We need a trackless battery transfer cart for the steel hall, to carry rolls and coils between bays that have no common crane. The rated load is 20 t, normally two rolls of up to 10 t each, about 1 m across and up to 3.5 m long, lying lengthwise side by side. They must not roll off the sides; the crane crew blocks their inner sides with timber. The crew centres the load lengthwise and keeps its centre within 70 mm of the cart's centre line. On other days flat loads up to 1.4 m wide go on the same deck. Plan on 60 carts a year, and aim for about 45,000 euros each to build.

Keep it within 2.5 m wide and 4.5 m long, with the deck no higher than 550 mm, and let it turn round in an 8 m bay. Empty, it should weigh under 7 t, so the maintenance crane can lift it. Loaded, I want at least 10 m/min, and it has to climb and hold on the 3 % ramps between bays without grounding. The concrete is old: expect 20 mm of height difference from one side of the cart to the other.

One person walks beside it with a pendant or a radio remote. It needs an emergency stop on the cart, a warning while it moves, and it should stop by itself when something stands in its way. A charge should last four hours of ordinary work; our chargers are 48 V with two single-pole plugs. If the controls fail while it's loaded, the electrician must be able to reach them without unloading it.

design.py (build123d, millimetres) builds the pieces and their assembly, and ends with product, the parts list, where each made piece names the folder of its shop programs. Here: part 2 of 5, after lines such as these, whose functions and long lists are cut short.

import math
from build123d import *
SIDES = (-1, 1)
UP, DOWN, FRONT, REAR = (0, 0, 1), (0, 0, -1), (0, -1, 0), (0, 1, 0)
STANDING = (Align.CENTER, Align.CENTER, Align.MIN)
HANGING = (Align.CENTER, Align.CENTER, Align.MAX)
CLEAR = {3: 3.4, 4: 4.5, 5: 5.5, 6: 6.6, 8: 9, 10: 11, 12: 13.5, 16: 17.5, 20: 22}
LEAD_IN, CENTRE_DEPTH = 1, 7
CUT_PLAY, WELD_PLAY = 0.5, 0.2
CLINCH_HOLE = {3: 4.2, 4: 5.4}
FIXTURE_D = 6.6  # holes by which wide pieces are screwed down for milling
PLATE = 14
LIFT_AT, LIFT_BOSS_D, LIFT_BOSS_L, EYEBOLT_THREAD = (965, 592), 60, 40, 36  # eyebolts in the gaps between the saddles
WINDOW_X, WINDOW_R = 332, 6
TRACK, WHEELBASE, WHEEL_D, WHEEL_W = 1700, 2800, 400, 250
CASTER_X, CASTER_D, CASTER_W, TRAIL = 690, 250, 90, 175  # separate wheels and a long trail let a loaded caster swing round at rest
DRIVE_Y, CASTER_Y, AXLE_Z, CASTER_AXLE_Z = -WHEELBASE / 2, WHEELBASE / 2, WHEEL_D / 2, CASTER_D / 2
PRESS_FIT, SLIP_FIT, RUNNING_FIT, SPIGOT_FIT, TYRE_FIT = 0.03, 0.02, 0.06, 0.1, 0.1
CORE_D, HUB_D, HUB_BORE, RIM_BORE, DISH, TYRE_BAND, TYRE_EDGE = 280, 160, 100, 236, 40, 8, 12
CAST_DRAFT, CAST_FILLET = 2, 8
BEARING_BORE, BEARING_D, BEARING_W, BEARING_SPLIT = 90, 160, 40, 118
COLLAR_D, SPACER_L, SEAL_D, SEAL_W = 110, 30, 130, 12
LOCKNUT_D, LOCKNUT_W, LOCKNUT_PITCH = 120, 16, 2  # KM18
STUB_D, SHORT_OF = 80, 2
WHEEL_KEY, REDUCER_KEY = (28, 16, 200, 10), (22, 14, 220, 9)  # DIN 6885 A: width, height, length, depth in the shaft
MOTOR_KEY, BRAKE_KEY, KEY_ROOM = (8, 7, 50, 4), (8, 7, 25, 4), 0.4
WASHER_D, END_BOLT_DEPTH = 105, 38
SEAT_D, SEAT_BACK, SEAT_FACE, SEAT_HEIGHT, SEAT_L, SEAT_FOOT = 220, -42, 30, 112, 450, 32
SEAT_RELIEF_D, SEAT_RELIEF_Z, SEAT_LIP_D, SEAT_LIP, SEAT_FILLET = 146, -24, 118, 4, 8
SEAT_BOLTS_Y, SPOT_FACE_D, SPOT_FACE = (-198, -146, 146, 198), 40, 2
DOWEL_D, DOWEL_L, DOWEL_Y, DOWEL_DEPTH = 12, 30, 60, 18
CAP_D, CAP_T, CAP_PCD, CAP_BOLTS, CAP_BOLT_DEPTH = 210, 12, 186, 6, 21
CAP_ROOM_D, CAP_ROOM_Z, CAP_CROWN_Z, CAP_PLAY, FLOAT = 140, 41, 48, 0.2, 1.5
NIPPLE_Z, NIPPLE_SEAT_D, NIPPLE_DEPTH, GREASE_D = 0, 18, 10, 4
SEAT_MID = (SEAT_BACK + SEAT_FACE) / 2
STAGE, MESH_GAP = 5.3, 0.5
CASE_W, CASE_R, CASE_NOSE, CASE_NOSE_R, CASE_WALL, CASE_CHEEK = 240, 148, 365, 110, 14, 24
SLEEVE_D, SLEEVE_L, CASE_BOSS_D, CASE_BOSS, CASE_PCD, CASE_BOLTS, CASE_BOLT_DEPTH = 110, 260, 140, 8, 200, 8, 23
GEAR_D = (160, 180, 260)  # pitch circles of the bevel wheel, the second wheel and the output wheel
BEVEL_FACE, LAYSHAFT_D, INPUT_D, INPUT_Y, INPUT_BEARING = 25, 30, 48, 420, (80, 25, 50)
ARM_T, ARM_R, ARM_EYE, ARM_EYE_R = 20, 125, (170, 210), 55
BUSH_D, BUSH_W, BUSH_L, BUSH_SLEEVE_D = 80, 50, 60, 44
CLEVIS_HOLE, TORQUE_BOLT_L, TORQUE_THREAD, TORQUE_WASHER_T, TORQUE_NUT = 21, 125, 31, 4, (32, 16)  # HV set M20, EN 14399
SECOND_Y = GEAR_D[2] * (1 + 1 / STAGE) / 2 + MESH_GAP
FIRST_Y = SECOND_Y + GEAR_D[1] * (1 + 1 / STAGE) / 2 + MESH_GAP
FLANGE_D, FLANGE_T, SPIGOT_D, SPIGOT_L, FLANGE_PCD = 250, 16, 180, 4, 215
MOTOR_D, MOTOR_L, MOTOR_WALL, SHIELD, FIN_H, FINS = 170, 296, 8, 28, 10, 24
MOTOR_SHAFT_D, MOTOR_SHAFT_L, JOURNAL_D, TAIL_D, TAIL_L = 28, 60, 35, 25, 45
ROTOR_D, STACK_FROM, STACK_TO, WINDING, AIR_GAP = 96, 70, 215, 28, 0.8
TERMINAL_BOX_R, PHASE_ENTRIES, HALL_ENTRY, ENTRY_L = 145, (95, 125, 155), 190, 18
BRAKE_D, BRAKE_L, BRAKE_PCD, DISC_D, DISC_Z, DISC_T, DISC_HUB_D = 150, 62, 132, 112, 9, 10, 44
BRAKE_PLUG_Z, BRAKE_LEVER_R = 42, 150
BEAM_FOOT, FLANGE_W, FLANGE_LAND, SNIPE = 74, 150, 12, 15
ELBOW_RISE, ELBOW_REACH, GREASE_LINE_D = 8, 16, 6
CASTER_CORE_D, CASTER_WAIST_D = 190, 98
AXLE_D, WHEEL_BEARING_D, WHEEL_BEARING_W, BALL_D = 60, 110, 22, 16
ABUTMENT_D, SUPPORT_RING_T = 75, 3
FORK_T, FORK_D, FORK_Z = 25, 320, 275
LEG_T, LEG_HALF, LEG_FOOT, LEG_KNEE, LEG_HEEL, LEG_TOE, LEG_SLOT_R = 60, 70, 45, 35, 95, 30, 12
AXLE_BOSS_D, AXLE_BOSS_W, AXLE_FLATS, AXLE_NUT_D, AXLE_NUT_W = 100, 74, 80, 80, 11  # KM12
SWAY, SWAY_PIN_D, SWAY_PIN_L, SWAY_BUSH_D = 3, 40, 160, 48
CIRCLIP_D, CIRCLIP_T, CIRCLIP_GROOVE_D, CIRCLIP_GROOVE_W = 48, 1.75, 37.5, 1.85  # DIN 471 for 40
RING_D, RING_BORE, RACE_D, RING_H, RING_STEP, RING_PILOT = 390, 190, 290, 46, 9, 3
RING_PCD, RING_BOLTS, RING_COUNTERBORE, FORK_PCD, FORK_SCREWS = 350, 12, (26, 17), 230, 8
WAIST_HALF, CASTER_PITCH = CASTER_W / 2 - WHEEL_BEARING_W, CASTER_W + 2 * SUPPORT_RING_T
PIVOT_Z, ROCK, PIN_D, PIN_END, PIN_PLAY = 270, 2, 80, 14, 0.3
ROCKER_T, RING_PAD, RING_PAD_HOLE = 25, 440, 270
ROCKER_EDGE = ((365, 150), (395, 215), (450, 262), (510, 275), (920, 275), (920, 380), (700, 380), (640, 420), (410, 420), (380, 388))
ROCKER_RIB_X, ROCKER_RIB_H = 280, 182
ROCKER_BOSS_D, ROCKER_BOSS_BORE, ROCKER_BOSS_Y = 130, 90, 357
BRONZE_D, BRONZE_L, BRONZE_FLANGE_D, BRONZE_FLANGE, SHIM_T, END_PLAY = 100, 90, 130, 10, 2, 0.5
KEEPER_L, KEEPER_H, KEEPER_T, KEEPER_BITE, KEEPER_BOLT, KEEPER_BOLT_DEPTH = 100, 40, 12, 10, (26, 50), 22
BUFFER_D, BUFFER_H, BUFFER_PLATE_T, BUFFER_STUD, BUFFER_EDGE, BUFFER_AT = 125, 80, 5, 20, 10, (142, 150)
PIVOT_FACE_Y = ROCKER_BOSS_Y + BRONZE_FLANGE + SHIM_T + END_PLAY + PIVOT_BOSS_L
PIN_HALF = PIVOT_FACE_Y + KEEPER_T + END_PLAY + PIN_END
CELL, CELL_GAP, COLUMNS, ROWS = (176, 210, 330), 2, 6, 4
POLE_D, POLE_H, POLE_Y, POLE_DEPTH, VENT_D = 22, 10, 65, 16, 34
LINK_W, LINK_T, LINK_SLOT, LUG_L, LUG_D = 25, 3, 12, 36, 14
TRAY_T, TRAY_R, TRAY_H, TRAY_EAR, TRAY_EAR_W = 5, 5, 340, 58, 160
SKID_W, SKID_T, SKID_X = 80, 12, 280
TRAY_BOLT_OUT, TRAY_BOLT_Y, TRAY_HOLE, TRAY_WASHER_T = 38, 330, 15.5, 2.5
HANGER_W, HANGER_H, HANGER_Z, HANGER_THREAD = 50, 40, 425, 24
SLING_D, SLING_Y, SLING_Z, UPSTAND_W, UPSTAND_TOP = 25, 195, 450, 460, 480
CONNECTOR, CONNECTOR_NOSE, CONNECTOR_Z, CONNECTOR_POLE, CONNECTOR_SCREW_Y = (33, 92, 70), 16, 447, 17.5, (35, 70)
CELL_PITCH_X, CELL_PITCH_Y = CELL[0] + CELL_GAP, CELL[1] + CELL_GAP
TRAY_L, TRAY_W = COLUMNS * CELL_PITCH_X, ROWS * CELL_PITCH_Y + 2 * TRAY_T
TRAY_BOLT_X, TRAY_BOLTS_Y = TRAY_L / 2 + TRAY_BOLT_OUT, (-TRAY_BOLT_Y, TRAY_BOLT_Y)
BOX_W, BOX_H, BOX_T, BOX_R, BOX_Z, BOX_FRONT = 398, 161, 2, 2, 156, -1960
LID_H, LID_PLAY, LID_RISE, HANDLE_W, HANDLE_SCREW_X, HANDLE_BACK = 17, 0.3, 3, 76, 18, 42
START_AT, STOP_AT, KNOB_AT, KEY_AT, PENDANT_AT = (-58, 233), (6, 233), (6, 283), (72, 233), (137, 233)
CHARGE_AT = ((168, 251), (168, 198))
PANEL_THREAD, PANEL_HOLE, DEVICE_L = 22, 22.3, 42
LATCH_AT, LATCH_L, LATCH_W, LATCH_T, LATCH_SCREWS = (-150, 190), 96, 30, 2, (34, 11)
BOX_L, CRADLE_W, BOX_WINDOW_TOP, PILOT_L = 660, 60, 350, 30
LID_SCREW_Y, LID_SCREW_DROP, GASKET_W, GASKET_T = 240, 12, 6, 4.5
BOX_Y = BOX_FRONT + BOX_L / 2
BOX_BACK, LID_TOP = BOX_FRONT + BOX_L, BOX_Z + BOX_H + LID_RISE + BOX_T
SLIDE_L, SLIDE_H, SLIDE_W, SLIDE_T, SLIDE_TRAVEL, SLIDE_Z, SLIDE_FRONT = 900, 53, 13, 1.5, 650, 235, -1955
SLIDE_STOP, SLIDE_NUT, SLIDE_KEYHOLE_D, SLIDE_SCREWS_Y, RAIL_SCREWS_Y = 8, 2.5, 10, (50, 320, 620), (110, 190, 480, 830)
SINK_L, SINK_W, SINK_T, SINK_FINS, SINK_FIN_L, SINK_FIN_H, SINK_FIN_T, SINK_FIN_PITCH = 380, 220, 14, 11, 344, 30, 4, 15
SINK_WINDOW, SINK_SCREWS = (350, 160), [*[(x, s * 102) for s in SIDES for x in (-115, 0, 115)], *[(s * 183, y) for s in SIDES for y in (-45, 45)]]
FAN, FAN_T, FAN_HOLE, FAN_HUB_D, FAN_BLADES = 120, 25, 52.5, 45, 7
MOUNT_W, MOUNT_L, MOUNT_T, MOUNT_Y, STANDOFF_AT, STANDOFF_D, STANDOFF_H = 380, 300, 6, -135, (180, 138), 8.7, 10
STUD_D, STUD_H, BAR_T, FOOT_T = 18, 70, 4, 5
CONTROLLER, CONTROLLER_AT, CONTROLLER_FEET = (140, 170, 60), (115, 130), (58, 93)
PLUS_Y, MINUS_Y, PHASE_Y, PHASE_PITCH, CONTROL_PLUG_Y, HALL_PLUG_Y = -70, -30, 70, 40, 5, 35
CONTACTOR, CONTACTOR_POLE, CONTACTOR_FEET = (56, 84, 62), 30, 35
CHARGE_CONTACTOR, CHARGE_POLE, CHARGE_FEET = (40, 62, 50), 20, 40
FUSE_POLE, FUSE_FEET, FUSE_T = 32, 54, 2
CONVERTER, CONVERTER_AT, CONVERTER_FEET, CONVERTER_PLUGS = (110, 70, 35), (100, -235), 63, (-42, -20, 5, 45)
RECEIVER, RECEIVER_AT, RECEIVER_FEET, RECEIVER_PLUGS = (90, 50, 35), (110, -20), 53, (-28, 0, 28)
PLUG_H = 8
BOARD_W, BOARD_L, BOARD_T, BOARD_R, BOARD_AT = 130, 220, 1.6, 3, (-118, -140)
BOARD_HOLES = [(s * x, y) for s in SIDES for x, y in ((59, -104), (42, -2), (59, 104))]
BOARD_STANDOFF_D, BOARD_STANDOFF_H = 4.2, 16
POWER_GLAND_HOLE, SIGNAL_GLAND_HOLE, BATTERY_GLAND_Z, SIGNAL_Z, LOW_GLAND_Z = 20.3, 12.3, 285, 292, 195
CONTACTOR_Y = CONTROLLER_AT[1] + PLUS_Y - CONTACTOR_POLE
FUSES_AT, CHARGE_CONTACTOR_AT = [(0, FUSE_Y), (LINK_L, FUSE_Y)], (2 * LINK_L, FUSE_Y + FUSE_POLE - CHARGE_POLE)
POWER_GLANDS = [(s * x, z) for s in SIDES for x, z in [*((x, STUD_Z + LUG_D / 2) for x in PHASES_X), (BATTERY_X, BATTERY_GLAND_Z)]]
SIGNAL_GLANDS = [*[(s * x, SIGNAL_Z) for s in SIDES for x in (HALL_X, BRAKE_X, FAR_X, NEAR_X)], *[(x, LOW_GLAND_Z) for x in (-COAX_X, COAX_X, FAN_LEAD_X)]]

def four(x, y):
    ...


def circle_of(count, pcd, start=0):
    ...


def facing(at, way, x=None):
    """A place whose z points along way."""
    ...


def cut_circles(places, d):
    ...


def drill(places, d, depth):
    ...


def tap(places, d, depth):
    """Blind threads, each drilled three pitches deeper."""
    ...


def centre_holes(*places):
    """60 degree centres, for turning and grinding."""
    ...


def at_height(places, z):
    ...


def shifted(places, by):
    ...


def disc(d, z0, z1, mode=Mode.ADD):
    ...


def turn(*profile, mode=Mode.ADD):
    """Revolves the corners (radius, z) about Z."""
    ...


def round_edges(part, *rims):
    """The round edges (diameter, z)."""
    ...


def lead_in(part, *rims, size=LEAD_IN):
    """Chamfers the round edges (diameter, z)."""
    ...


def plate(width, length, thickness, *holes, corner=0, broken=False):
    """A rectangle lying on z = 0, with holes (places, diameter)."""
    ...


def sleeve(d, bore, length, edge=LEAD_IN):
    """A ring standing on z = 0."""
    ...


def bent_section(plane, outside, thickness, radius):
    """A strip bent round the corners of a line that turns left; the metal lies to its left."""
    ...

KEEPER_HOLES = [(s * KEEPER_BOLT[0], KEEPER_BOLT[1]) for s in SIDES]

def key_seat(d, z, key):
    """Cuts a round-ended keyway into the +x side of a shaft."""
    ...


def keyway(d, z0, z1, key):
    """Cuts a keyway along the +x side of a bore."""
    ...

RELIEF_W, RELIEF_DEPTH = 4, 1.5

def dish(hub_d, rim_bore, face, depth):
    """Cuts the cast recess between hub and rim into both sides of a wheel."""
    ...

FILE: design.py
def make_drive_wheel_core():  # bore 100 H7
    with BuildPart() as part:
        Cylinder((CORE_D + TYRE_FIT) / 2, WHEEL_W)
        Hole(HUB_BORE / 2)
        chamfer(part.edges().filter_by(GeomType.CIRCLE), LEAD_IN)
        dish(HUB_D, RIM_BORE, WHEEL_W / 2, DISH)
        keyway(HUB_BORE, -WHEEL_W / 2, WHEEL_W / 2, WHEEL_KEY)
    return part.part


def make_shaft_spacer():  # a seal runs on it
    return sleeve(COLLAR_D, BEARING_BORE + 2 * SPIGOT_FIT, SPACER_L)


CAP_HOLES = circle_of(CAP_BOLTS, CAP_PCD, 30)
SEAT_BOLT_Z = SEAT_HEIGHT - SEAT_FOOT + SPOT_FACE
SEAT_FIXTURE = [(SEAT_HEIGHT - SEAT_FOOT / 2, s * y) for s in SIDES for y in (100, 172)]
SEAT_BORES = [(BEARING_D + 2 * SLIP_FIT, -BEARING_W / 2), (SEAT_RELIEF_D, SEAT_RELIEF_Z), (SEAL_D, SEAT_BACK + SEAT_LIP), (SEAT_LIP_D, SEAT_BACK)]  # diameter, floor


def seat_outline(top):
    """The seat seen along its shaft, with the base at x = top."""
    r, under = SEAT_D / 2, SEAT_HEIGHT - SEAT_FOOT
    with BuildSketch(Plane.XY.offset(SEAT_MID)) as outline:
        Circle(r)
        Polygon((0, -r), (under, -r), (under, -SEAT_L / 2), (top, -SEAT_L / 2), (top, SEAT_L / 2), (under, SEAT_L / 2), (under, r), (0, r), align=None)
        fillet(outline.vertices().filter_by_position(Axis.X, under, under), SEAT_FILLET)
    return outline.sketch


def make_bearing_seat():  # bore 160 G7
    with BuildPart() as part:
        extrude(seat_outline(SEAT_HEIGHT + SPOT_FACE), SEAT_FACE - SEAT_MID, both=True, taper=CAST_DRAFT / 2)
        split(bisect_by=Plane.YZ.offset(SEAT_HEIGHT), keep=Keep.BOTTOM)
        for d, floor in SEAT_BORES:
            disc(d, floor, SEAT_FACE, Mode.SUBTRACT)
        lead_in(part, (SEAT_BORES[0][0], SEAT_FACE))
        tap(at_height(CAP_HOLES, SEAT_FACE), 10, CAP_BOLT_DEPTH)
        drill(at_height(SEAT_FIXTURE, SEAT_FACE), FIXTURE_D, SEAT_FACE - SEAT_BACK)
        drill([facing((SEAT_HEIGHT, y, SEAT_MID), (1, 0, 0)) for y in SEAT_BOLTS_Y], CLEAR[20], SEAT_FOOT)
        drill([facing((SEAT_BOLT_Z, y, SEAT_MID), (1, 0, 0)) for y in SEAT_BOLTS_Y], SPOT_FACE_D, 2 * SPOT_FACE)
        drill([facing((SEAT_HEIGHT, s * DOWEL_Y, SEAT_MID), (1, 0, 0)) for s in SIDES], DOWEL_D + RUNNING_FIT, DOWEL_DEPTH)
        port = [facing((-SEAT_D / 2, 0, NIPPLE_Z), (-1, 0, 0))]
        drill(port, NIPPLE_SEAT_D, SPOT_FACE)
        tap(port, 8, SPOT_FACE + NIPPLE_DEPTH)
        drill(port, GREASE_D, (SEAT_D - BEARING_D) / 2 + 1)
    return part.part


def make_blind_cap():  # its spigot locates the outer bearing
    spigot, nose = BEARING_D - SPIGOT_FIT, BEARING_W / 2 + CAP_PLAY
    with BuildPart() as part:
        disc(spigot, nose, CAP_CROWN_Z)
        disc(CAP_D, SEAT_FACE, SEAT_FACE + CAP_T)
        disc(CAP_ROOM_D, nose, CAP_ROOM_Z, Mode.SUBTRACT)
        lead_in(part, (spigot, nose), (spigot, CAP_CROWN_Z), (CAP_D, SEAT_FACE + CAP_T))
        drill(at_height(CAP_HOLES, SEAT_FACE + CAP_T), CLEAR[10], CAP_T)
    return part.part


def make_seal_cap():  # its spigot leaves the inner bearing room to float both ways
    spigot, nose, face = BEARING_D - SPIGOT_FIT, BEARING_W / 2 + 2 * FLOAT, SEAT_FACE + CAP_T
    with BuildPart() as part:
        disc(spigot, nose, SEAT_FACE)
        disc(CAP_D, SEAT_FACE, face)
        disc(SEAT_LIP_D + 2 * SEAT_LIP, nose, face, Mode.SUBTRACT)
        disc(SEAL_D, face - SEAL_W, face, Mode.SUBTRACT)
        lead_in(part, (spigot, nose), (CAP_D, face), (SEAL_D, face))
        drill(at_height(CAP_HOLES, face), CLEAR[10], CAP_T)
    return part.part


def make_end_washer():
    return sleeve(WASHER_D, 20 + CUT_PLAY, PLATE, edge=0)  # centred by its bolt


CASE_HOLES, ARM_FIXTURE = circle_of(CASE_BOLTS, CASE_PCD, 180 / CASE_BOLTS), [(0, -100), (110, 135)]


def tangent_web(r0, to, r1):
    """Corners of the web between a circle at the origin and a smaller one at to."""
    along, spread = math.atan2(to[1], to[0]), math.acos((r0 - r1) / math.hypot(*to))
    a, b = (Vector(math.cos(along + s * spread), math.sin(along + s * spread)) for s in SIDES)
    return [a * r0, Vector(to) + a * r1, Vector(to) + b * r1, b * r0]


def make_torque_arm():
    with BuildPart() as part:
        with BuildSketch():
            Circle(ARM_R)
            with Locations(ARM_EYE):
                Circle(ARM_EYE_R)
            Polygon(*tangent_web(ARM_R, ARM_EYE, ARM_EYE_R), align=None)
            cut_circles([(0, 0)], CASE_BOSS_D + CUT_PLAY)
            cut_circles(CASE_HOLES, CLEAR[16])
            cut_circles([ARM_EYE], BUSH_D)
            cut_circles(ARM_FIXTURE, FIXTURE_D)
        extrude(amount=ARM_T / 2, both=True)
    return part.part


# Casters and rocker

WHEEL_BORE = WHEEL_BEARING_D - 0.02  # 110 N7, ground once the tyre is pressed on, whose band closes the core


def make_caster_wheel_core():
    with BuildPart() as part:
        Cylinder((CASTER_CORE_D + TYRE_FIT) / 2, CASTER_W)
        Hole(CASTER_WAIST_D / 2)
        disc(WHEEL_BORE, WAIST_HALF, CASTER_W / 2, Mode.SUBTRACT)
        disc(WHEEL_BORE, -CASTER_W / 2, -WAIST_HALF, Mode.SUBTRACT)
        lead_in(part, *[(d, s * CASTER_W / 2) for s in SIDES for d in (CASTER_CORE_D + TYRE_FIT, WHEEL_BORE)])
    return part.part


def make_bearing_spacer():  # between a wheel's inner rings, as long as the core's waist
    return sleeve(ABUTMENT_D, AXLE_D + 2 * SPIGOT_FIT, 2 * WAIST_HALF, LEAD_IN / 2)


AXLE_HALF = AXLE_BOSS_W / 2 + 2 * CASTER_PITCH
AXLE_END = AXLE_HALF + AXLE_NUT_W + RELIEF_W
AXLE_SHOULDER, AXLE_FILLET = AXLE_BOSS_W / 2 + SUPPORT_RING_T, 1.5  # the abutment of a bearing 6212
AXLE_STEPS = [  # diameter, from, to, on each side of the boss
    (ABUTMENT_D, AXLE_BOSS_W / 2, AXLE_SHOULDER),
    (AXLE_D - SLIP_FIT, AXLE_SHOULDER, AXLE_HALF - SHORT_OF - RELIEF_W),  # 60 g6
    (AXLE_D - 2 * RELIEF_DEPTH, AXLE_HALF - SHORT_OF - RELIEF_W, AXLE_HALF - SHORT_OF),
    (AXLE_D, AXLE_HALF - SHORT_OF, AXLE_END),  # M60 x 2
]


def make_caster_axle():  # it sways about the bore across its boss, so that all four wheels share the load
    with BuildPart() as part:
        Cylinder(AXLE_BOSS_D / 2, AXLE_BOSS_W)
        for s in SIDES:
            for d, z0, z1 in AXLE_STEPS:
                disc(d, *sorted((s * z0, s * z1)))
        fillet(round_edges(part, *[(AXLE_D - SLIP_FIT, s * AXLE_SHOULDER) for s in SIDES]), AXLE_FILLET)
        lead_in(part, *[(AXLE_BOSS_D, s * AXLE_BOSS_W / 2) for s in SIDES])
        lead_in(part, *[(AXLE_D, s * AXLE_END) for s in SIDES], size=RELIEF_DEPTH)
        centre_holes(*[facing((0, 0, s * AXLE_END), (0, 0, s)) for s in SIDES])
        with Locations(*[(0, s * AXLE_FLATS, 0) for s in SIDES]):
            Box(AXLE_BOSS_D, AXLE_FLATS, AXLE_BOSS_W, mode=Mode.SUBTRACT)
        drill([facing((0, AXLE_FLATS / 2, 0), REAR)], SWAY_BUSH_D, AXLE_FLATS)
        chamfer([e for e in part.edges().filter_by(GeomType.CIRCLE) if abs(2 * e.radius - SWAY_BUSH_D) < 0.001], LEAD_IN)
    return part.part


CIRCLIP_Z = LEG_HALF + LEAD_IN


def make_sway_pin():  # 40 e7
    with BuildPart() as part:
        Cylinder((SWAY_PIN_D - RUNNING_FIT) / 2, SWAY_PIN_L)
        chamfer(part.edges().filter_by(GeomType.CIRCLE), 2 * LEAD_IN)
        for s in SIDES:
            near, far, root = s * CIRCLIP_Z, s * (CIRCLIP_Z + CIRCLIP_GROOVE_W), CIRCLIP_GROOVE_D / 2
            turn((root, near), (SWAY_PIN_D, near), (SWAY_PIN_D, far), (root, far), mode=Mode.SUBTRACT)
    return part.part


FORK_HOLES, RING_HOLES = circle_of(FORK_SCREWS, FORK_PCD, 180 / FORK_SCREWS), circle_of(RING_BOLTS, RING_PCD, 180 / RING_BOLTS)
INNER_RING_D = RACE_D - 2
FORK_FIXTURE, PAD_FIXTURE, LEG_FIXTURE = circle_of(4, FORK_D - 16, 45), four(190, 190), [(-220, 120), (-130, 90), (-50, 110)]
BUFFER_HOLES = [(BUFFER_AT[0], s * BUFFER_AT[1]) for s in SIDES]


def make_fork_plate():
    with BuildPart() as part:
        disc(FORK_D, 0, FORK_T)
        disc(INNER_RING_D + 2 * SPIGOT_FIT, FORK_T - RING_PILOT, FORK_T, Mode.SUBTRACT)
        drill(at_height(FORK_HOLES, FORK_T), 16, FORK_T)
        drill(at_height(FORK_FIXTURE, FORK_T), FIXTURE_D, FORK_T)
    return part.part


LEG_SLOT_W = AXLE_FLATS + END_PLAY
LEG_SLOT_TOP = AXLE_BOSS_D / 2 / math.cos(math.radians(SWAY)) + LEG_T / 2 * math.tan(math.radians(SWAY))  # stops the axle's boss


def leg_outline(stock=0):
    """The fork's leg from the side, about the axle; stock is left in its slot."""
    top, (front, rear) = FORK_Z - CASTER_AXLE_Z, (s * (FORK_D / 2 - FLANGE_LAND) - TRAIL for s in SIDES)
    with BuildSketch() as outline:
        Polygon((front, top), (front, top - LEG_TOE), (-LEG_HALF, LEG_KNEE), (-LEG_HALF, -LEG_FOOT), (LEG_HALF, -LEG_FOOT), (LEG_HALF, LEG_HEEL), (rear, top), align=None)
        with Locations((0, LEG_SLOT_TOP - stock)):
            RectangleRounded(LEG_SLOT_W - 2 * stock, 2 * AXLE_BOSS_D, LEG_SLOT_R - stock, align=(Align.CENTER, Align.MAX), mode=Mode.SUBTRACT)
    return outline.sketch


def make_fork_leg():  # its two cheeks straddle the axle's boss; bore 40 H8
    with BuildPart() as part:
        extrude(leg_outline(), LEG_T / 2, both=True)
        drill(at_height(LEG_FIXTURE, LEG_T / 2), FIXTURE_D, LEG_T)
        drill([facing((LEG_HALF, 0, 0), (1, 0, 0))], SWAY_PIN_D, 2 * LEG_HALF)
        chamfer(part.edges().filter_by(GeomType.CIRCLE).sort_by(Axis.X)[-1], LEAD_IN)
    return part.part


def make_ring_pad():  # its face with the pilot for the slewing ring is z = 0
    with BuildPart() as part:
        Box(RING_PAD, RING_PAD, FORK_T, align=HANGING)
        Hole(RING_PAD_HOLE / 2)
        disc(RING_D + 2 * SPIGOT_FIT, -RING_PILOT, 0, Mode.SUBTRACT)
        drill(RING_HOLES, 16, FORK_T)
        drill(BUFFER_HOLES, 12, FORK_T)
        drill(PAD_FIXTURE, FIXTURE_D, FORK_T)
    return part.part


def make_rocker_web():  # its ends are cut up to let the casters swing under them
    with BuildPart() as part:
        with BuildSketch():
            Polygon(*ROCKER_EDGE, *[(-x, z) for x, z in ROCKER_EDGE[::-1]], align=None)
            cut_circles([(0, PIVOT_Z)], ROCKER_BOSS_D + WELD_PLAY)
        extrude(amount=ROCKER_T / 2, both=True)
    return part.part


def make_rocker_plate():
    return plate(2 * CASTER_X - RING_PAD, RING_PAD, PLATE)


def make_rocker_floor():
    return plate(2 * ROCKER_RIB_X + PLATE + 2 * FLANGE_LAND, RING_PAD, PLATE)


def make_rocker_rib():
    return plate(RING_PAD, ROCKER_RIB_H, PLATE)


def make_rocker_boss():  # one tube through both webs, so that its two seats 100 H7 stay in line
    with BuildPart() as part:
        Cylinder(ROCKER_BOSS_D / 2, 2 * ROCKER_BOSS_Y)
        Hole(ROCKER_BOSS_BORE / 2)
        drill([facing((0, 0, s * ROCKER_BOSS_Y), (0, 0, s)) for s in SIDES], BRONZE_D, BRONZE_L + SHORT_OF)
        lead_in(part, *[(d, s * ROCKER_BOSS_Y) for s in SIDES for d in (ROCKER_BOSS_D, BRONZE_D)])
    return part.part


def make_rocker_pin():  # 80 e7, with a slot for its keeper at the rear end
    with BuildPart() as part:
        Cylinder((PIN_D - RUNNING_FIT) / 2, 2 * PIN_HALF)
        chamfer(part.edges().filter_by(GeomType.CIRCLE), 3 * LEAD_IN)
        centre_holes(*[facing((0, 0, s * PIN_HALF), (0, 0, s)) for s in SIDES])
        with Locations((0, PIN_D / 2 - KEEPER_BITE, PIVOT_FACE_Y + KEEPER_T / 2)):
            Box(PIN_D, KEEPER_BITE, KEEPER_T + END_PLAY, align=(Align.CENTER, Align.MIN, Align.CENTER), mode=Mode.SUBTRACT)
    return part.part


def make_keeper_plate():  # the origin is on the pin's axis
    with BuildPart() as part:
        with BuildSketch():
            with Locations((0, PIN_D / 2 - KEEPER_BITE + SPIGOT_FIT)):
                RectangleRounded(KEEPER_L, KEEPER_H, WINDOW_R, align=(Align.CENTER, Align.MIN))
            cut_circles(KEEPER_HOLES, CLEAR[12])
        extrude(amount=KEEPER_T)
    return part.part


# Battery

def make_battery_tray():
    half = TRAY_W / 2
    with BuildPart() as part:
        extrude(bent_section(Plane.YZ, [(-half, TRAY_H), (-half, 0), (half, 0), (half, TRAY_H)], TRAY_T, TRAY_R), TRAY_L / 2, both=True)
    return part.part


EAR_TOP = HANGER_Z + TRAY_T - BEAM_FOOT
SLING_HOLES = [(s * SLING_Y, SLING_Z - BEAM_FOOT) for s in SIDES]
CONNECTOR_HOLES = [(s * y, CONNECTOR_Z - BEAM_FOOT) for s in SIDES for y in CONNECTOR_SCREW_Y]


def make_tray_end():  # with two ears that lie on a hanger, and an upstand for the sling's hooks and the connector
    ear = [(TRAY_EAR, EAR_TOP), (0, EAR_TOP), (0, TRAY_H)]
    with BuildPart() as part:
        Box(TRAY_T, TRAY_W + 2 * TRAY_T, TRAY_H, align=(Align.MIN, Align.CENTER, Align.MIN))
        Box(TRAY_T, UPSTAND_W, UPSTAND_TOP - BEAM_FOOT, align=(Align.MIN, Align.CENTER, Align.MIN))
        for y in TRAY_BOLTS_Y:
            extrude(bent_section(Plane.XZ.offset(y), ear, TRAY_T, TRAY_R), TRAY_EAR_W / 2, both=True)
        drill([(TRAY_BOLT_OUT, y, EAR_TOP) for y in TRAY_BOLTS_Y], TRAY_HOLE, TRAY_T)
        for places, d in ((SLING_HOLES, SLING_D), (CONNECTOR_HOLES, 6)):
            drill([facing((0, y, z), (-1, 0, 0)) for y, z in places], d, TRAY_T)
    return part.part


def make_tray_skid():
    return plate(SKID_W, TRAY_W - 2 * (TRAY_T + TRAY_R), SKID_T)


def copper_bar(thickness, *holes):
    with BuildPart() as part:
        with BuildSketch():
            SlotCenterToCenter(holes[-1] - holes[0], LINK_W)
            with Locations(*[(x, 0) for x in holes]):
                SlotOverall(LINK_SLOT, CLEAR[8], mode=Mode.SUBTRACT)
        extrude(amount=thickness)
    return part.part


def make_cell_link():
    return copper_bar(LINK_T, POLE_Y - CELL_PITCH_Y / 2, CELL_PITCH_Y / 2 - POLE_Y)


def make_row_link():
    return copper_bar(LINK_T, -CELL_PITCH_X / 2, CELL_PITCH_X / 2)


def make_busbar():
    return copper_bar(BAR_T, -CONTROLLER_AT[0], 0, CONTROLLER_AT[0])


# Control box

PANEL_PLACES = [START_AT, STOP_AT, KNOB_AT, KEY_AT, PENDANT_AT, *CHARGE_AT]
LATCH_HOLES = [(LATCH_AT[0] + x, LATCH_AT[1] + z) for x, z in four(*LATCH_SCREWS)]
LID_W, LID_L = (size + 2 * (BOX_T + LID_PLAY) for size in (BOX_W, BOX_L))
HANDLE_HOLES = [(s * HANDLE_SCREW_X, HANDLE_BACK - BOX_L / 2) for s in SIDES]
BOX_BEND = BOX_T + BOX_R
SIDE_NUTS = [*[(s * LID_SCREW_Y, LID_TOP - LID_SCREW_DROP) for s in SIDES], *[(SLIDE_FRONT + y - BOX_Y, SLIDE_Z) for y in SLIDE_SCREWS_Y]]  # y, height
EAR_RISE = BOX_BEND + BOX_T
SINK_AT, STANDOFFS = (0, CONTROLLER_AT[1]), shifted(four(*STANDOFF_AT), (0, MOUNT_Y))


def pan(width, length, height):
    """A sheet with its four sides folded up; the end walls reach over the side walls' edges, close enough to weld."""
    for plane, half, across in ((Plane.XZ, width / 2, length / 2), (Plane.YZ, length / 2, width / 2)):
        extrude(bent_section(plane, [(-half, height), (-half, 0), (half, 0), (half, height)], BOX_T, BOX_R), across - BOX_BEND, both=True)
    with Locations(*[(0, s * (length - BOX_T) / 2, EAR_RISE) for s in SIDES]):
        Box(width, BOX_T, height - EAR_RISE, align=STANDING)
    with Locations(*[(s * (width - BOX_T) / 2, 0, EAR_RISE) for s in SIDES]):
        Box(BOX_T, length - 2 * (BOX_T + WELD_PLAY), height - EAR_RISE, align=STANDING)


def make_control_box():  # its corners and the lid's are welded shut and dressed, but drawn as folded
    def wall(places, s):
        return [facing((x, s * BOX_L / 2, z - BOX_Z), (0, s, 0)) for x, z in places]

    with BuildPart() as part:
        pan(BOX_W, BOX_L, BOX_H)
        drill(wall(PANEL_PLACES, -1), PANEL_HOLE, BOX_T)
        drill(wall(LATCH_HOLES, -1), CLINCH_HOLE[3], BOX_T)
        drill(wall(POWER_GLANDS, 1), POWER_GLAND_HOLE, BOX_T)
        drill(wall(SIGNAL_GLANDS, 1), SIGNAL_GLAND_HOLE, BOX_T)
        drill([facing((s * BOX_W / 2, y, z - BOX_Z), (s, 0, 0)) for s in SIDES for y, z in SIDE_NUTS], CLINCH_HOLE[4], BOX_T)
        drill(at_height(STANDOFFS, BOX_T), STANDOFF_D, BOX_T)
        drill(at_height(shifted(SINK_SCREWS, SINK_AT), BOX_T), CLEAR[5], BOX_T)
        with BuildSketch():
            with Locations(SINK_AT):
                RectangleRounded(*SINK_WINDOW, BOARD_R)
        extrude(amount=BOX_T, mode=Mode.SUBTRACT)
    return part.part


def make_box_lid():  # lying on its top, as it is folded
    with BuildPart() as part:
        pan(LID_W, LID_L, LID_H)
        drill([facing((x, y, LID_SCREW_DROP), (x, 0, 0)) for x, y in four(LID_W / 2, LID_SCREW_Y)], CLEAR[4], BOX_T)
        drill(at_height(HANDLE_HOLES, BOX_T), CLINCH_HOLE[4], BOX_T)
    return part.part


POWER_SCREWS = [
    *[p for s in SIDES for p in shifted(four(*CONTROLLER_FEET), (s * CONTROLLER_AT[0], CONTROLLER_AT[1]))],
    *[(s * CONTACTOR_FEET, CONTACTOR_Y) for s in SIDES],
]
UNIT_SCREWS = [
    *[(x, y + s * FUSE_FEET) for x, y in FUSES_AT for s in SIDES],
    *shifted([(0, s * CHARGE_FEET) for s in SIDES], CHARGE_CONTACTOR_AT),
    *shifted([(s * CONVERTER_FEET, 0) for s in SIDES], CONVERTER_AT),
    *shifted([(s * RECEIVER_FEET, 0) for s in SIDES], RECEIVER_AT),
]
MINUS_POST_AT = (0, CONTROLLER_AT[1] + MINUS_Y)
BOARD_STANDOFFS = shifted(BOARD_HOLES, BOARD_AT)
FAN_SCREWS = [p for s in SIDES for p in shifted(four(FAN_HOLE, FAN_HOLE), (s * CONTROLLER_AT[0], 0))]
SINK_THREADS = [(SINK_SCREWS + shifted(POWER_SCREWS, (0, -SINK_AT[1])), 5), (FAN_SCREWS, 4), ([(0, MINUS_Y)], 6)]
SINK_FINS_Y = [(k - (SINK_FINS - 1) / 2) * SINK_FIN_PITCH for k in range(SINK_FINS)]
MINUS_STUD_L = 8

def make_mounting_plate():  # its origin lies under the middle of the box
    with BuildPart() as part:
        with BuildSketch():
            with Locations((0, MOUNT_Y)):
                RectangleRounded(MOUNT_W, MOUNT_L, WINDOW_R)
            for places, d in ((STANDOFFS, CLEAR[6]), (UNIT_SCREWS, 5), (BOARD_STANDOFFS, BOARD_STANDOFF_D)):
                cut_circles(places, d)
        extrude(amount=MOUNT_T)
    return part.part


def make_heat_sink():  # bedded in sealant on the box's floor; the controllers lie on z = 0, on thermal paste
    with BuildPart() as part:
        Box(SINK_L, SINK_W, SINK_T, align=HANGING)
        with Locations(*[(0, y, -SINK_T) for y in SINK_FINS_Y]):
            Box(SINK_FIN_L, SINK_FIN_T, SINK_FIN_H, align=HANGING)
        for places, d in SINK_THREADS[:2]:
            drill(places, d, SINK_T)
        tap(SINK_THREADS[2][0], 6, MINUS_STUD_L + LEAD_IN)
    return part.part


def make_relay_board():
    return plate(BOARD_W, BOARD_L, BOARD_T, (BOARD_HOLES, 3.2), corner=BOARD_R)


# Bought: screws, nuts, pins and keys

HEXAGON = {6: (10, 4), 8: (13, 5.3), 10: (16, 6.4), 12: (18, 7.5), 16: (24, 10), 20: (30, 12.5)}  # across flats, height
SOCKET = {4: (7, 3), 6: (10, 5), 8: (13, 6), 12: (18, 10), 16: (24, 14)}  # head, key
PAN = {3: (5.6, 2.4), 4: (8, 3.1), 5: (9.5, 3.7), 6: (12, 4.6)}  # head, height


def hexagon(flats, z0, z1, mode=Mode.ADD):
    with BuildSketch(Plane.XY.offset(z0)) as outline:
        RegularPolygon(flats / 2, 6, major_radius=False)
    extrude(outline.sketch, z1 - z0, mode=mode)


def hex_bolt(d, length):
    with BuildPart() as part:
        disc(d, -length, 0)
        hexagon(HEXAGON[d][0], 0, HEXAGON[d][1])
    return part.part


def cap_screw(d, length):
    with BuildPart() as part:
        disc(d, -length, 0)
        disc(SOCKET[d][0], 0, d)
        lead_in(part, (SOCKET[d][0], d), size=d / 10)
        hexagon(SOCKET[d][1], 0.45 * d, d, Mode.SUBTRACT)
    return part.part


def pan_screw(d, length):
    head, height = PAN[d]
    with BuildPart() as part:
        turn((0, -length), (d / 2, -length), (d / 2, 0), (head / 2, 0), (head / 2, 0.45 * height), (0.3 * head, height), (0, height))
        with Locations((0, 0, height)):
            for way in (0, 90):
                Box(0.5 * head, 0.12 * head, height / 2, rotation=(0, 0, way), align=HANGING, mode=Mode.SUBTRACT)
    return part.part


def nut(d, flats, height):
    with BuildPart() as part:
        hexagon(flats, 0, height)
        Hole(d / 2)
    return part.part


def locknut(bore, d, width):
    """Self-locking shaft nut with four slots for a hook spanner; it bears on z = 0."""
    with BuildPart() as part:
        disc(d, 0, width)
        Hole(bore / 2)
        lead_in(part, (d, 0), size=(d - bore) / 6)
        with PolarLocations(d / 2, 4):
            Box(d / 15, d / 12, width, align=STANDING, mode=Mode.SUBTRACT)
    return part.part


def parallel_key(key):
    """Lying along Z, its underside on x = 0."""
    with BuildPart() as part:
        with BuildSketch(Plane.YZ):
            SlotOverall(key[2], key[0], rotation=90)
        extrude(amount=key[1])
    return part.part


def button_screw(length):
    """Button head M6."""
    with BuildPart() as part:
        turn((0, -length), (3, -length), (3, 0), (5.25, 0), (5.25, 0.5), (4.75, 1.3), (3.6, 2.5), (2.3, 3.3), (0, 3.3))
        hexagon(4, 1.2, 3.3, Mode.SUBTRACT)
    return part.part


def make_cover_screw():
    return button_screw(10)


def make_cable_clamp_screw():
    return button_screw(25)


def make_hatch_plug():
    with BuildPart() as part:
        disc(16, -12, 0)
        hexagon(8, -5, 0, Mode.SUBTRACT)
    return part.part


def make_lifting_eye():  # its ring turns on its bolt into the line of the sling
    with BuildPart() as part:
        disc(24, -EYEBOLT_THREAD, 0)
        turn((0, 0), (LIFT_BOSS_D / 2 - 3, 0), (LIFT_BOSS_D / 2 - 3, 12), (18, 24), (0, 24))
        with Locations(facing((0, 0, 50), REAR)):
            Torus(35, 11)
    return part.part


def make_saddle_screw():
    return cap_screw(12, 40)


def make_seat_bolt():
    return hex_bolt(20, 55)


def make_end_bolt():
    return hex_bolt(20, 50)


def make_torque_bolt():  # its plain shank lies in both ribs and the bush
    with BuildPart() as part:
        disc(20, -TORQUE_BOLT_L, 0)
        hexagon(TORQUE_NUT[0], 0, 13)
    return part.part


def make_torque_nut():
    return nut(20, *TORQUE_NUT)


def make_torque_washer():
    return sleeve(37, CLEVIS_HOLE, TORQUE_WASHER_T, edge=0)


def make_cap_bolt():
    return hex_bolt(10, 30)


def make_arm_bolt():
    return hex_bolt(16, 40)


def make_keeper_bolt():
    return hex_bolt(12, 30)


def make_motor_screw():
    return cap_screw(12, 35)


def make_brake_screw():
    return cap_screw(8, 75)


def make_ring_bolt():
    return cap_screw(16, 50)


def make_fork_screw():
    return cap_screw(16, 65)


def make_tray_bolt():
    return hex_bolt(12, 25)


def make_tray_washer():
    return sleeve(24, 13, TRAY_WASHER_T, edge=0)


def make_connector_screw():
    return cap_screw(6, 40)


def make_fan_screw():
    return cap_screw(4, 65)


def make_controller_screw():
    return pan_screw(5, 16)


def make_terminal_bolt():
    return hex_bolt(8, 16)


def make_m6_screw():
    return pan_screw(6, 12)


def make_m5_screw():
    return pan_screw(5, 10)


def make_m4_screw():
    return pan_screw(4, 8)


def make_m3_screw():
    return pan_screw(3, 6)


def clinch_nut(d, body, height):
    with BuildPart() as part:
        disc(CLINCH_HOLE[d], -0.9, 0)
        disc(body, 0, height)
        Hole(d / 2)
    return part.part


def make_m4_clinch_nut():
    return clinch_nut(4, 7.9, 2)


def make_m3_clinch_nut():
    return clinch_nut(3, 6.3, 1.5)


def make_dowel():
    with BuildPart() as part:
        disc(DOWEL_D, 0, DOWEL_L)
        chamfer(part.edges().filter_by(GeomType.CIRCLE), DOWEL_D / 10)
    return part.part


def make_wheel_key():
    return parallel_key(WHEEL_KEY)


def make_reducer_key():
    return parallel_key(REDUCER_KEY)


def make_motor_key():
    return parallel_key(MOTOR_KEY)


def make_brake_key():
    return parallel_key(BRAKE_KEY)


def make_shaft_locknut():
    return locknut(BEARING_BORE, LOCKNUT_D, LOCKNUT_W)


def make_axle_locknut():
    return locknut(AXLE_D, AXLE_NUT_D, AXLE_NUT_W)


def make_grease_nipple():  # DIN 71412 A
    with BuildPart() as part:
        disc(8, -6, 0)
        hexagon(9, 0, 3)
        turn((0, 3), (2.2, 3), (2.2, 6), (3.25, 7.5), (2, 10), (0, 10))
    return part.part


def make_grease_elbow():  # its push-in mouth points along +x
    with BuildPart() as part:
        disc(8, -6, 0)
        hexagon(10, 0, 3)
        disc(10, 3, ELBOW_RISE + 6)
        with Locations(facing((0, 0, ELBOW_RISE), (1, 0, 0))):
            Cylinder(4.5, ELBOW_REACH, align=STANDING)
    return part.part


# Bought: tyres, bearings and seals

def tread(d, core_d, width):
    bore = core_d / 2 + TYRE_BAND
    with BuildPart() as part:
        turn((bore, -width / 2), (d / 2 - TYRE_EDGE, -width / 2), (d / 2, TYRE_EDGE / 2 - width / 2), (d / 2, width / 2 - TYRE_EDGE / 2), (d / 2 - TYRE_EDGE, width / 2), (bore, width / 2))
    return part.part


def make_drive_tyre():
    return tread(WHEEL_D, CORE_D, WHEEL_W)


def make_drive_tyre_band():  # the tyres' bands are sold 0.3 under size; they are drawn as stretched on to their cores
    return sleeve(CORE_D + 2 * TYRE_BAND, CORE_D, WHEEL_W, edge=0)


def make_caster_tyre():
    return tread(CASTER_D, CASTER_CORE_D, CASTER_W)


def make_caster_tyre_band():
    return sleeve(CASTER_CORE_D + 2 * TYRE_BAND, CASTER_CORE_D, CASTER_W, edge=0)


def roller_rows(gap):
    """The barrel that the two rows of rollers fill, from one face of the bearing to the other."""
    r, half = BEARING_SPLIT / 2 + gap, BEARING_W / 2
    return [(r, -half), (r + 8, 3 - half), (r + 11, -4), (r + 11, 4), (r + 8, half - 3), (r, half)]


def make_bearing_inner_ring():
    with BuildPart() as part:
        turn((BEARING_BORE / 2, BEARING_W / 2), (BEARING_BORE / 2, -BEARING_W / 2), *roller_rows(0))
        lead_in(part, *[(BEARING_BORE, s * BEARING_W / 2) for s in SIDES], size=2)
    return part.part


def make_bearing_outer_ring():
    with BuildPart() as part:
        turn((BEARING_D / 2, BEARING_W / 2), (BEARING_D / 2, -BEARING_W / 2), *roller_rows(RUNNING_FIT))
        lead_in(part, *[(BEARING_D, s * BEARING_W / 2) for s in SIDES], size=2)
    return part.part


def ball_row(gap):
    """The ring that the balls and their seals fill, from one face of the bearing to the other."""
    r, crest = ABUTMENT_D / 2 + 2 + gap, (AXLE_D + WHEEL_BEARING_D) / 4 + BALL_D / 2 + gap
    return [(r, 0), (r, 3), (crest, 8), (crest, WHEEL_BEARING_W - 8), (r, WHEEL_BEARING_W - 3), (r, WHEEL_BEARING_W)]


def make_wheel_bearing_inner_ring():
    with BuildPart() as part:
        turn((AXLE_D / 2, WHEEL_BEARING_W), (AXLE_D / 2, 0), *ball_row(0))
        lead_in(part, (AXLE_D, 0), (AXLE_D, WHEEL_BEARING_W), size=1.5)
    return part.part


def make_wheel_bearing_outer_ring():
    with BuildPart() as part:
        turn((WHEEL_BEARING_D / 2, WHEEL_BEARING_W), (WHEEL_BEARING_D / 2, 0), *ball_row(RUNNING_FIT))
        lead_in(part, (WHEEL_BEARING_D, 0), (WHEEL_BEARING_D, WHEEL_BEARING_W), size=1.5)
    return part.part


def make_support_ring():
    return sleeve(ABUTMENT_D, AXLE_D + SPIGOT_FIT, SUPPORT_RING_T, edge=0)


def make_rocker_bush():  # outside 100 r6; its bore is drawn as it is once pressed in
    seat = BRONZE_D + RUNNING_FIT
    with BuildPart() as part:
        disc(seat, -BRONZE_L, 0)
        disc(BRONZE_FLANGE_D, 0, BRONZE_FLANGE)
        Hole(PIN_D / 2)
        lead_in(part, (seat, -BRONZE_L), (PIN_D, -BRONZE_L), (PIN_D, BRONZE_FLANGE))
    return part.part


def make_rocker_shim():  # its thickness is picked to suit the welded gap
    return sleeve(BRONZE_D, PIN_D + SPIGOT_FIT, SHIM_T, edge=0)


def make_sway_bush():  # outside 48 r6; its bore is drawn as it is once pressed in
    return sleeve(SWAY_BUSH_D + PRESS_FIT, SWAY_PIN_D, AXLE_FLATS, LEAD_IN / 2)


def make_circlip():
    with BuildPart() as part:
        with BuildSketch():
            Circle(CIRCLIP_D / 2)
            Circle(CIRCLIP_GROOVE_D / 2, mode=Mode.SUBTRACT)
            Rectangle(CIRCLIP_D, 4, align=(Align.MIN, Align.CENTER), mode=Mode.SUBTRACT)
            cut_circles([((CIRCLIP_D + CIRCLIP_GROOVE_D) / 4 - 0.5, s * 4.5) for s in SIDES], 2.5)
        extrude(amount=CIRCLIP_T)
    return part.part


def make_rocker_buffer():  # it stands clear of the beam's top, so that the rocker follows the floor freely
    r = BUFFER_D / 2
    with BuildPart() as part:
        turn((0, BUFFER_PLATE_T), (r, BUFFER_PLATE_T), (r, BUFFER_H - BUFFER_EDGE), (r - BUFFER_EDGE, BUFFER_H), (0, BUFFER_H))
    return part.part


def make_buffer_plate():
    with BuildPart() as part:
        disc(BUFFER_D, 0, BUFFER_PLATE_T)
        disc(12, -BUFFER_STUD, 0)
    return part.part


def make_shaft_seal():
    r, out = COLLAR_D / 2, SEAL_D / 2
    with BuildPart() as part:
        turn((out - 2, 0), (out - 0.5, 0), (out, 1), (out, SEAL_W), (r + 1, SEAL_W), (r + 1, 5), (r, 4), (r, 2), (r + 3, 2), (r + 3, SEAL_W - 2.5), (out - 2, SEAL_W - 2.5))
    return part.part


def ball_race(gap):
    """The ball track of the slewing ring, from its lower edge to its upper."""
    r, middle = RACE_D / 2 + gap, (RING_H + RING_STEP) / 2
    return [(r - 1, middle - 10), (r + 8, middle - 4), (r + 8, middle + 4), (r - 1, middle + 10)]


def make_slewing_inner_ring():
    with BuildPart() as part:
        turn((RING_BORE / 2, 0), (INNER_RING_D / 2, 0), *ball_race(0), (INNER_RING_D / 2, RING_H), (RING_BORE / 2, RING_H))
        lead_in(part, (INNER_RING_D, 0))
        drill(at_height(FORK_HOLES, RING_H), CLEAR[16], RING_H)
    return part.part


RING_PORT = facing((RING_D / 2, 0, RING_STEP + RING_H / 2), (1, 0, 0))


def make_slewing_outer_ring():  # bolted from below, so that a caster comes off with the rocker in place
    top, bore = RING_STEP + RING_H, INNER_RING_D / 2 + SPIGOT_FIT
    with BuildPart() as part:
        turn((RING_D / 2, RING_STEP), (bore, RING_STEP), *ball_race(SPIGOT_FIT), (bore, top), (RING_D / 2, top))
        lead_in(part, (RING_D, top))
        drill(at_height(RING_HOLES, top), CLEAR[16], RING_H)
        drill([facing((x, y, RING_STEP), DOWN) for x, y in RING_HOLES], *RING_COUNTERBORE)
        drill([RING_PORT], NIPPLE_SEAT_D, LEAD_IN)
        drill([RING_PORT], 8, NIPPLE_DEPTH)
    return part.part


def make_torque_bush():
    with BuildPart() as part:
        Cylinder((BUSH_D + SPIGOT_FIT) / 2, BUSH_W)
        Cylinder(BUSH_SLEEVE_D / 2, BUSH_L)
        Hole(10.1)
    return part.part


# Bought: reducer, motor and brake

FLANGE_HOLES, BRAKE_HOLES = circle_of(4, FLANGE_PCD, 45), circle_of(3, BRAKE_PCD, 60)
CHEEK = CASE_W / 2 - CASE_CHEEK
LAYSHAFT_HALF = CHEEK + CASE_CHEEK / 2
OUTPUT_FACE, SECOND_FACE = (0, 88), (-85, -30)
INPUT_NOSE = INPUT_Y - FIRST_Y - GEAR_D[0] / 2


def case_outline(inset):
    r, nose, half = CASE_R - inset, CASE_NOSE - inset, CASE_NOSE_R - inset
    with BuildSketch() as outline:
        Circle(r)
        low, high = (tangent_web(r, (nose, s * half), 0)[k] for s, k in ((-1, 0), (1, 3)))
        Polygon(low, (nose, -half), (nose, half), high, align=None)
        fillet(outline.vertices().group_by(Axis.X)[-1], 2 * CASE_WALL + 6 - inset)
    return outline.sketch


def make_reducer_case():  # the output lies along Z, the motor along +X
    flange = facing((INPUT_Y, 0, 0), (1, 0, 0), (0, 0, 1))
    with BuildPart() as part:
        extrude(case_outline(0), CASE_W / 2, both=True)
        chamfer([e for s in (0, -1) for e in part.faces().sort_by(Axis.Z)[s].edges()], 6)
        Cylinder(CASE_BOSS_D / 2, CASE_W + 2 * CASE_BOSS)
        with Locations(flange):
            Cylinder(FLANGE_D / 2, FLANGE_T + 2 * SPIGOT_L, align=HANGING)
            Cylinder(MOTOR_D / 2, INPUT_Y - CASE_NOSE, align=HANGING)
        with Locations(facing((SECOND_Y, CASE_NOSE_R, 0), REAR)):
            Cylinder(9, 34, align=STANDING)  # breather
        extrude(case_outline(CASE_WALL), CHEEK, both=True, mode=Mode.SUBTRACT)
        Hole((SLEEVE_D + SPIGOT_FIT) / 2)
        drill([(x, 0, LAYSHAFT_HALF + SPIGOT_FIT) for x in (FIRST_Y, SECOND_Y)], LAYSHAFT_D + SPIGOT_FIT, 2 * (LAYSHAFT_HALF + SPIGOT_FIT))
        drill([flange], SPIGOT_D + RUNNING_FIT, SPIGOT_L + 1)
        drill([flange], INPUT_D + SPIGOT_FIT, INPUT_NOSE)
        drill([flange * Pos(0, 0, SPIGOT_FIT - INPUT_BEARING[1])], INPUT_BEARING[0] + SPIGOT_FIT, INPUT_BEARING[2] - INPUT_BEARING[1] + 2 * SPIGOT_FIT)
        drill([flange * Pos(p) for p in FLANGE_HOLES], 12, FLANGE_T + 2 * SPIGOT_L)
        for s in SIDES:
            drill([facing((x, y, s * CASE_W / 2), (0, 0, s)) for x, y in CASE_HOLES], 16, CASE_BOLT_DEPTH)
    return part.part


def make_reducer_output():
    with BuildPart() as part:
        Cylinder(SLEEVE_D / 2, SLEEVE_L)
        Cylinder(SLEEVE_D / 2 + 6, 2 * (CHEEK - SPIGOT_FIT))
        disc(GEAR_D[2], *OUTPUT_FACE)
        Hole(STUB_D / 2)
        lead_in(part, *[(STUB_D, s * SLEEVE_L / 2) for s in SIDES])
        keyway(STUB_D, -SLEEVE_L / 2, SLEEVE_L / 2, REDUCER_KEY)
    return part.part


def make_reducer_second_shaft():
    with BuildPart() as part:
        Cylinder(LAYSHAFT_D / 2, 2 * LAYSHAFT_HALF)
        disc(GEAR_D[2] / STAGE, *OUTPUT_FACE)
        disc(GEAR_D[1], *SECOND_FACE)
    return part.part


def make_reducer_first_shaft():
    heel, toe = GEAR_D[0] / 2, GEAR_D[0] / 2 - BEVEL_FACE
    with BuildPart() as part:
        Cylinder(LAYSHAFT_D / 2, 2 * LAYSHAFT_HALF)
        disc(GEAR_D[1] / STAGE, *SECOND_FACE)
        turn((0, toe / STAGE + MESH_GAP), (toe, toe / STAGE + MESH_GAP), (heel, heel / STAGE + MESH_GAP), (heel, BEVEL_FACE), (toe, BEVEL_FACE + 10), (0, BEVEL_FACE + 10))
    return part.part


def make_reducer_input():  # in the motor's coordinates
    heel, mouth = GEAR_D[0] / 2, -SPIGOT_L - 1
    with BuildPart() as part:
        turn((0, -INPUT_NOSE - BEVEL_FACE), ((heel - BEVEL_FACE) / STAGE, -INPUT_NOSE - BEVEL_FACE), (heel / STAGE, -INPUT_NOSE), (0, -INPUT_NOSE))
        disc(2 * heel / STAGE, -INPUT_NOSE, 2 - INPUT_NOSE)
        disc(INPUT_D, 2 - INPUT_NOSE, mouth)
        disc(INPUT_BEARING[0], -INPUT_BEARING[2], -INPUT_BEARING[1])
        disc(MOTOR_SHAFT_D, -MOTOR_SHAFT_L - 1, mouth, Mode.SUBTRACT)
        keyway(MOTOR_SHAFT_D, -MOTOR_SHAFT_L - 1, mouth, MOTOR_KEY)
    return part.part


MOTOR_BORE = MOTOR_D - 2 * MOTOR_WALL
MOTOR_KEY_Z, BRAKE_KEY_Z = -MOTOR_SHAFT_L / 2 - 2, MOTOR_L + TAIL_L / 2


def make_motor_housing():
    with BuildPart() as part:
        disc(SPIGOT_D, -SPIGOT_L, 0)
        disc(FLANGE_D, 0, FLANGE_T)
        disc(MOTOR_D, FLANGE_T, MOTOR_L)
        with BuildSketch(Plane.XY.offset(2 * SHIELD)):
            with PolarLocations(MOTOR_D / 2, FINS, 180 / FINS):
                Rectangle(2 * FIN_H, 4)
        extrude(amount=MOTOR_L - 3 * SHIELD)
        with BuildSketch(Plane.YZ):  # terminal box
            with Locations((0, (PHASE_ENTRIES[0] + HALL_ENTRY) / 2)):
                RectangleRounded(90, 150, 10)
        extrude(amount=TERMINAL_BOX_R)
        with Locations(*[facing((TERMINAL_BOX_R, 0, z), (1, 0, 0)) for z in (*PHASE_ENTRIES, HALL_ENTRY)]):
            Cylinder(11, ENTRY_L, align=STANDING)
        disc(MOTOR_BORE, SHIELD, MOTOR_L - SHIELD, Mode.SUBTRACT)
        Hole((JOURNAL_D + SPIGOT_FIT) / 2)
        drill(at_height(FLANGE_HOLES, FLANGE_T), CLEAR[12], FLANGE_T)
        drill(at_height(BRAKE_HOLES, MOTOR_L), 8, 17)
    return part.part


def make_motor_stator():
    with BuildPart() as part:
        disc(MOTOR_BORE, STACK_FROM, STACK_TO)
        Hole(ROTOR_D / 2 + AIR_GAP)
        with Locations((0, 0, STACK_FROM - WINDING / 3), (0, 0, STACK_TO + WINDING / 3)):
            Torus((MOTOR_BORE + ROTOR_D) / 4, WINDING / 2 - 1)  # end windings
    return part.part


def make_hall_sensor_ring():
    return sleeve(ROTOR_D, JOURNAL_D + 20, 6, edge=0)


def make_motor_rotor():
    with BuildPart() as part:
        disc(MOTOR_SHAFT_D - SLIP_FIT, -MOTOR_SHAFT_L, -SPIGOT_L)
        disc(JOURNAL_D, -SPIGOT_L, MOTOR_L)
        disc(JOURNAL_D + 10, SHIELD + SPIGOT_FIT, MOTOR_L - SHIELD - SPIGOT_FIT)
        disc(ROTOR_D, STACK_FROM, STACK_TO)
        disc(ROTOR_D - 16, MOTOR_L - SHIELD - 14, MOTOR_L - SHIELD - 8)  # magnet ring for the Hall sensors
        disc(TAIL_D - SLIP_FIT, MOTOR_L, MOTOR_L + TAIL_L)
        key_seat(MOTOR_SHAFT_D, MOTOR_KEY_Z, MOTOR_KEY)
        key_seat(TAIL_D, BRAKE_KEY_Z, BRAKE_KEY)
    return part.part


def make_brake_magnet():
    with BuildPart() as part:
        disc(BRAKE_D, 0, BRAKE_L)
        lead_in(part, (BRAKE_D, BRAKE_L), size=2)
        with Locations(facing((0, 0, BRAKE_PLUG_Z), (1, 0, 0))):
            Cylinder(8, BRAKE_D / 2 + ENTRY_L, align=STANDING)
        with Locations(facing((0, 0, BRAKE_PLUG_Z), (-1, 0, 0))):
            Cylinder(5, BRAKE_LEVER_R, align=STANDING)  # release lever
        with Locations((-BRAKE_LEVER_R, 0, BRAKE_PLUG_Z)):
            Sphere(12)
        disc(DISC_D + 4, DISC_Z - SPIGOT_FIT, DISC_Z + DISC_T + SPIGOT_FIT, Mode.SUBTRACT)
        Hole(DISC_HUB_D / 2 + MESH_GAP)
        drill(at_height(BRAKE_HOLES, BRAKE_L), CLEAR[8], BRAKE_L)
    return part.part


def make_brake_disc():
    with BuildPart() as part:
        disc(DISC_HUB_D, 0, TAIL_L - DISC_Z)
        disc(DISC_D, DISC_Z, DISC_Z + DISC_T)
        Hole(TAIL_D / 2)
        keyway(TAIL_D, 0, TAIL_L, BRAKE_KEY)
    return part.part


# Bought: cells and the units in the control box

def studs(places, z0, z1, d=STUD_D):
    """Terminal posts, tapped M8."""
    with Locations(*at_height(places, z0)):
        Cylinder(d / 2, z1 - z0, align=STANDING)
    drill(at_height(places, z1), 8, POLE_DEPTH)


def unit(size, feet, plugs=()):
    """A case on a foot plate with holes for M5, and keyed plugs on its top."""
    Box(*size, align=STANDING)
    Box(max(size[0], 2 * max(x for x, _ in feet) + 14), max(size[1], 2 * max(y for _, y in feet) + 14), FOOT_T, align=STANDING)
    drill(at_height(feet, FOOT_T), CLEAR[5], FOOT_T)
    for x, y in plugs:
        with Locations((x, y, size[2])):
            Box(18, 12, PLUG_H, align=STANDING)


CELL_POLES = [(0, s * POLE_Y) for s in SIDES]
CONTROLLER_POLES = [(0, PLUS_Y), (0, MINUS_Y), *[(k * PHASE_PITCH, PHASE_Y) for k in (-1, 0, 1)]]
CONTACTOR_POLES, CHARGE_POLES, FUSE_POLES = ([(0, s * y) for s in SIDES] for y in (CONTACTOR_POLE, CHARGE_POLE, FUSE_POLE))


def make_cell():
    with BuildPart() as part:
        Box(*CELL, align=STANDING)
        chamfer(part.edges(), TRAY_R)
        disc(VENT_D, CELL[2], CELL[2] + POLE_H + 4)
        studs(CELL_POLES, CELL[2], CELL[2] + POLE_H, POLE_D)
    return part.part


def make_cable_lug():  # its barrel points along +x
    with BuildPart() as part:
        with BuildSketch():
            Circle(10)
            Rectangle(LUG_L / 2, LUG_D, align=(Align.MIN, Align.CENTER))
        extrude(amount=LINK_T)
        with Locations(facing((LUG_L, 0, LUG_D / 2 + 0.01), (1, 0, 0))):
            Cylinder(LUG_D / 2, LUG_L - LUG_D, align=HANGING)
        Hole(4.2)
    return part.part


def make_motor_controller():
    with BuildPart() as part:
        unit(CONTROLLER, four(*CONTROLLER_FEET), [(0, CONTROL_PLUG_Y), (0, HALL_PLUG_Y)])
        studs(CONTROLLER_POLES, CONTROLLER[2], STUD_H)
    return part.part


def make_contactor():
    with BuildPart() as part:
        unit(CONTACTOR, [(s * CONTACTOR_FEET, 0) for s in SIDES], [(0, 0)])
        studs(CONTACTOR_POLES, CONTACTOR[2], STUD_H)
    return part.part


def make_charge_contactor():
    with BuildPart() as part:
        unit(CHARGE_CONTACTOR, [(0, s * CHARGE_FEET) for s in SIDES], [(0, 0)])
        studs(CHARGE_POLES, CHARGE_CONTACTOR[2], STUD_H)
    return part.part


def make_fuse_holder():
    with BuildPart() as part:
        unit((36, 2 * FUSE_POLE + 24, 30), [(0, s * FUSE_FEET) for s in SIDES])
        studs(FUSE_POLES, 30, STUD_H - FUSE_T)
    return part.part


def blade_fuse():
    with BuildPart() as part:
        Box(22, 2 * FUSE_POLE + 20, FUSE_T, align=STANDING)
        Box(22, FUSE_POLE, 10)
        drill(at_height(FUSE_POLES, FUSE_T), CLEAR[8], FUSE_T)
    return part.part


def make_main_fuse():
    return blade_fuse()


def make_charge_fuse():
    return blade_fuse()
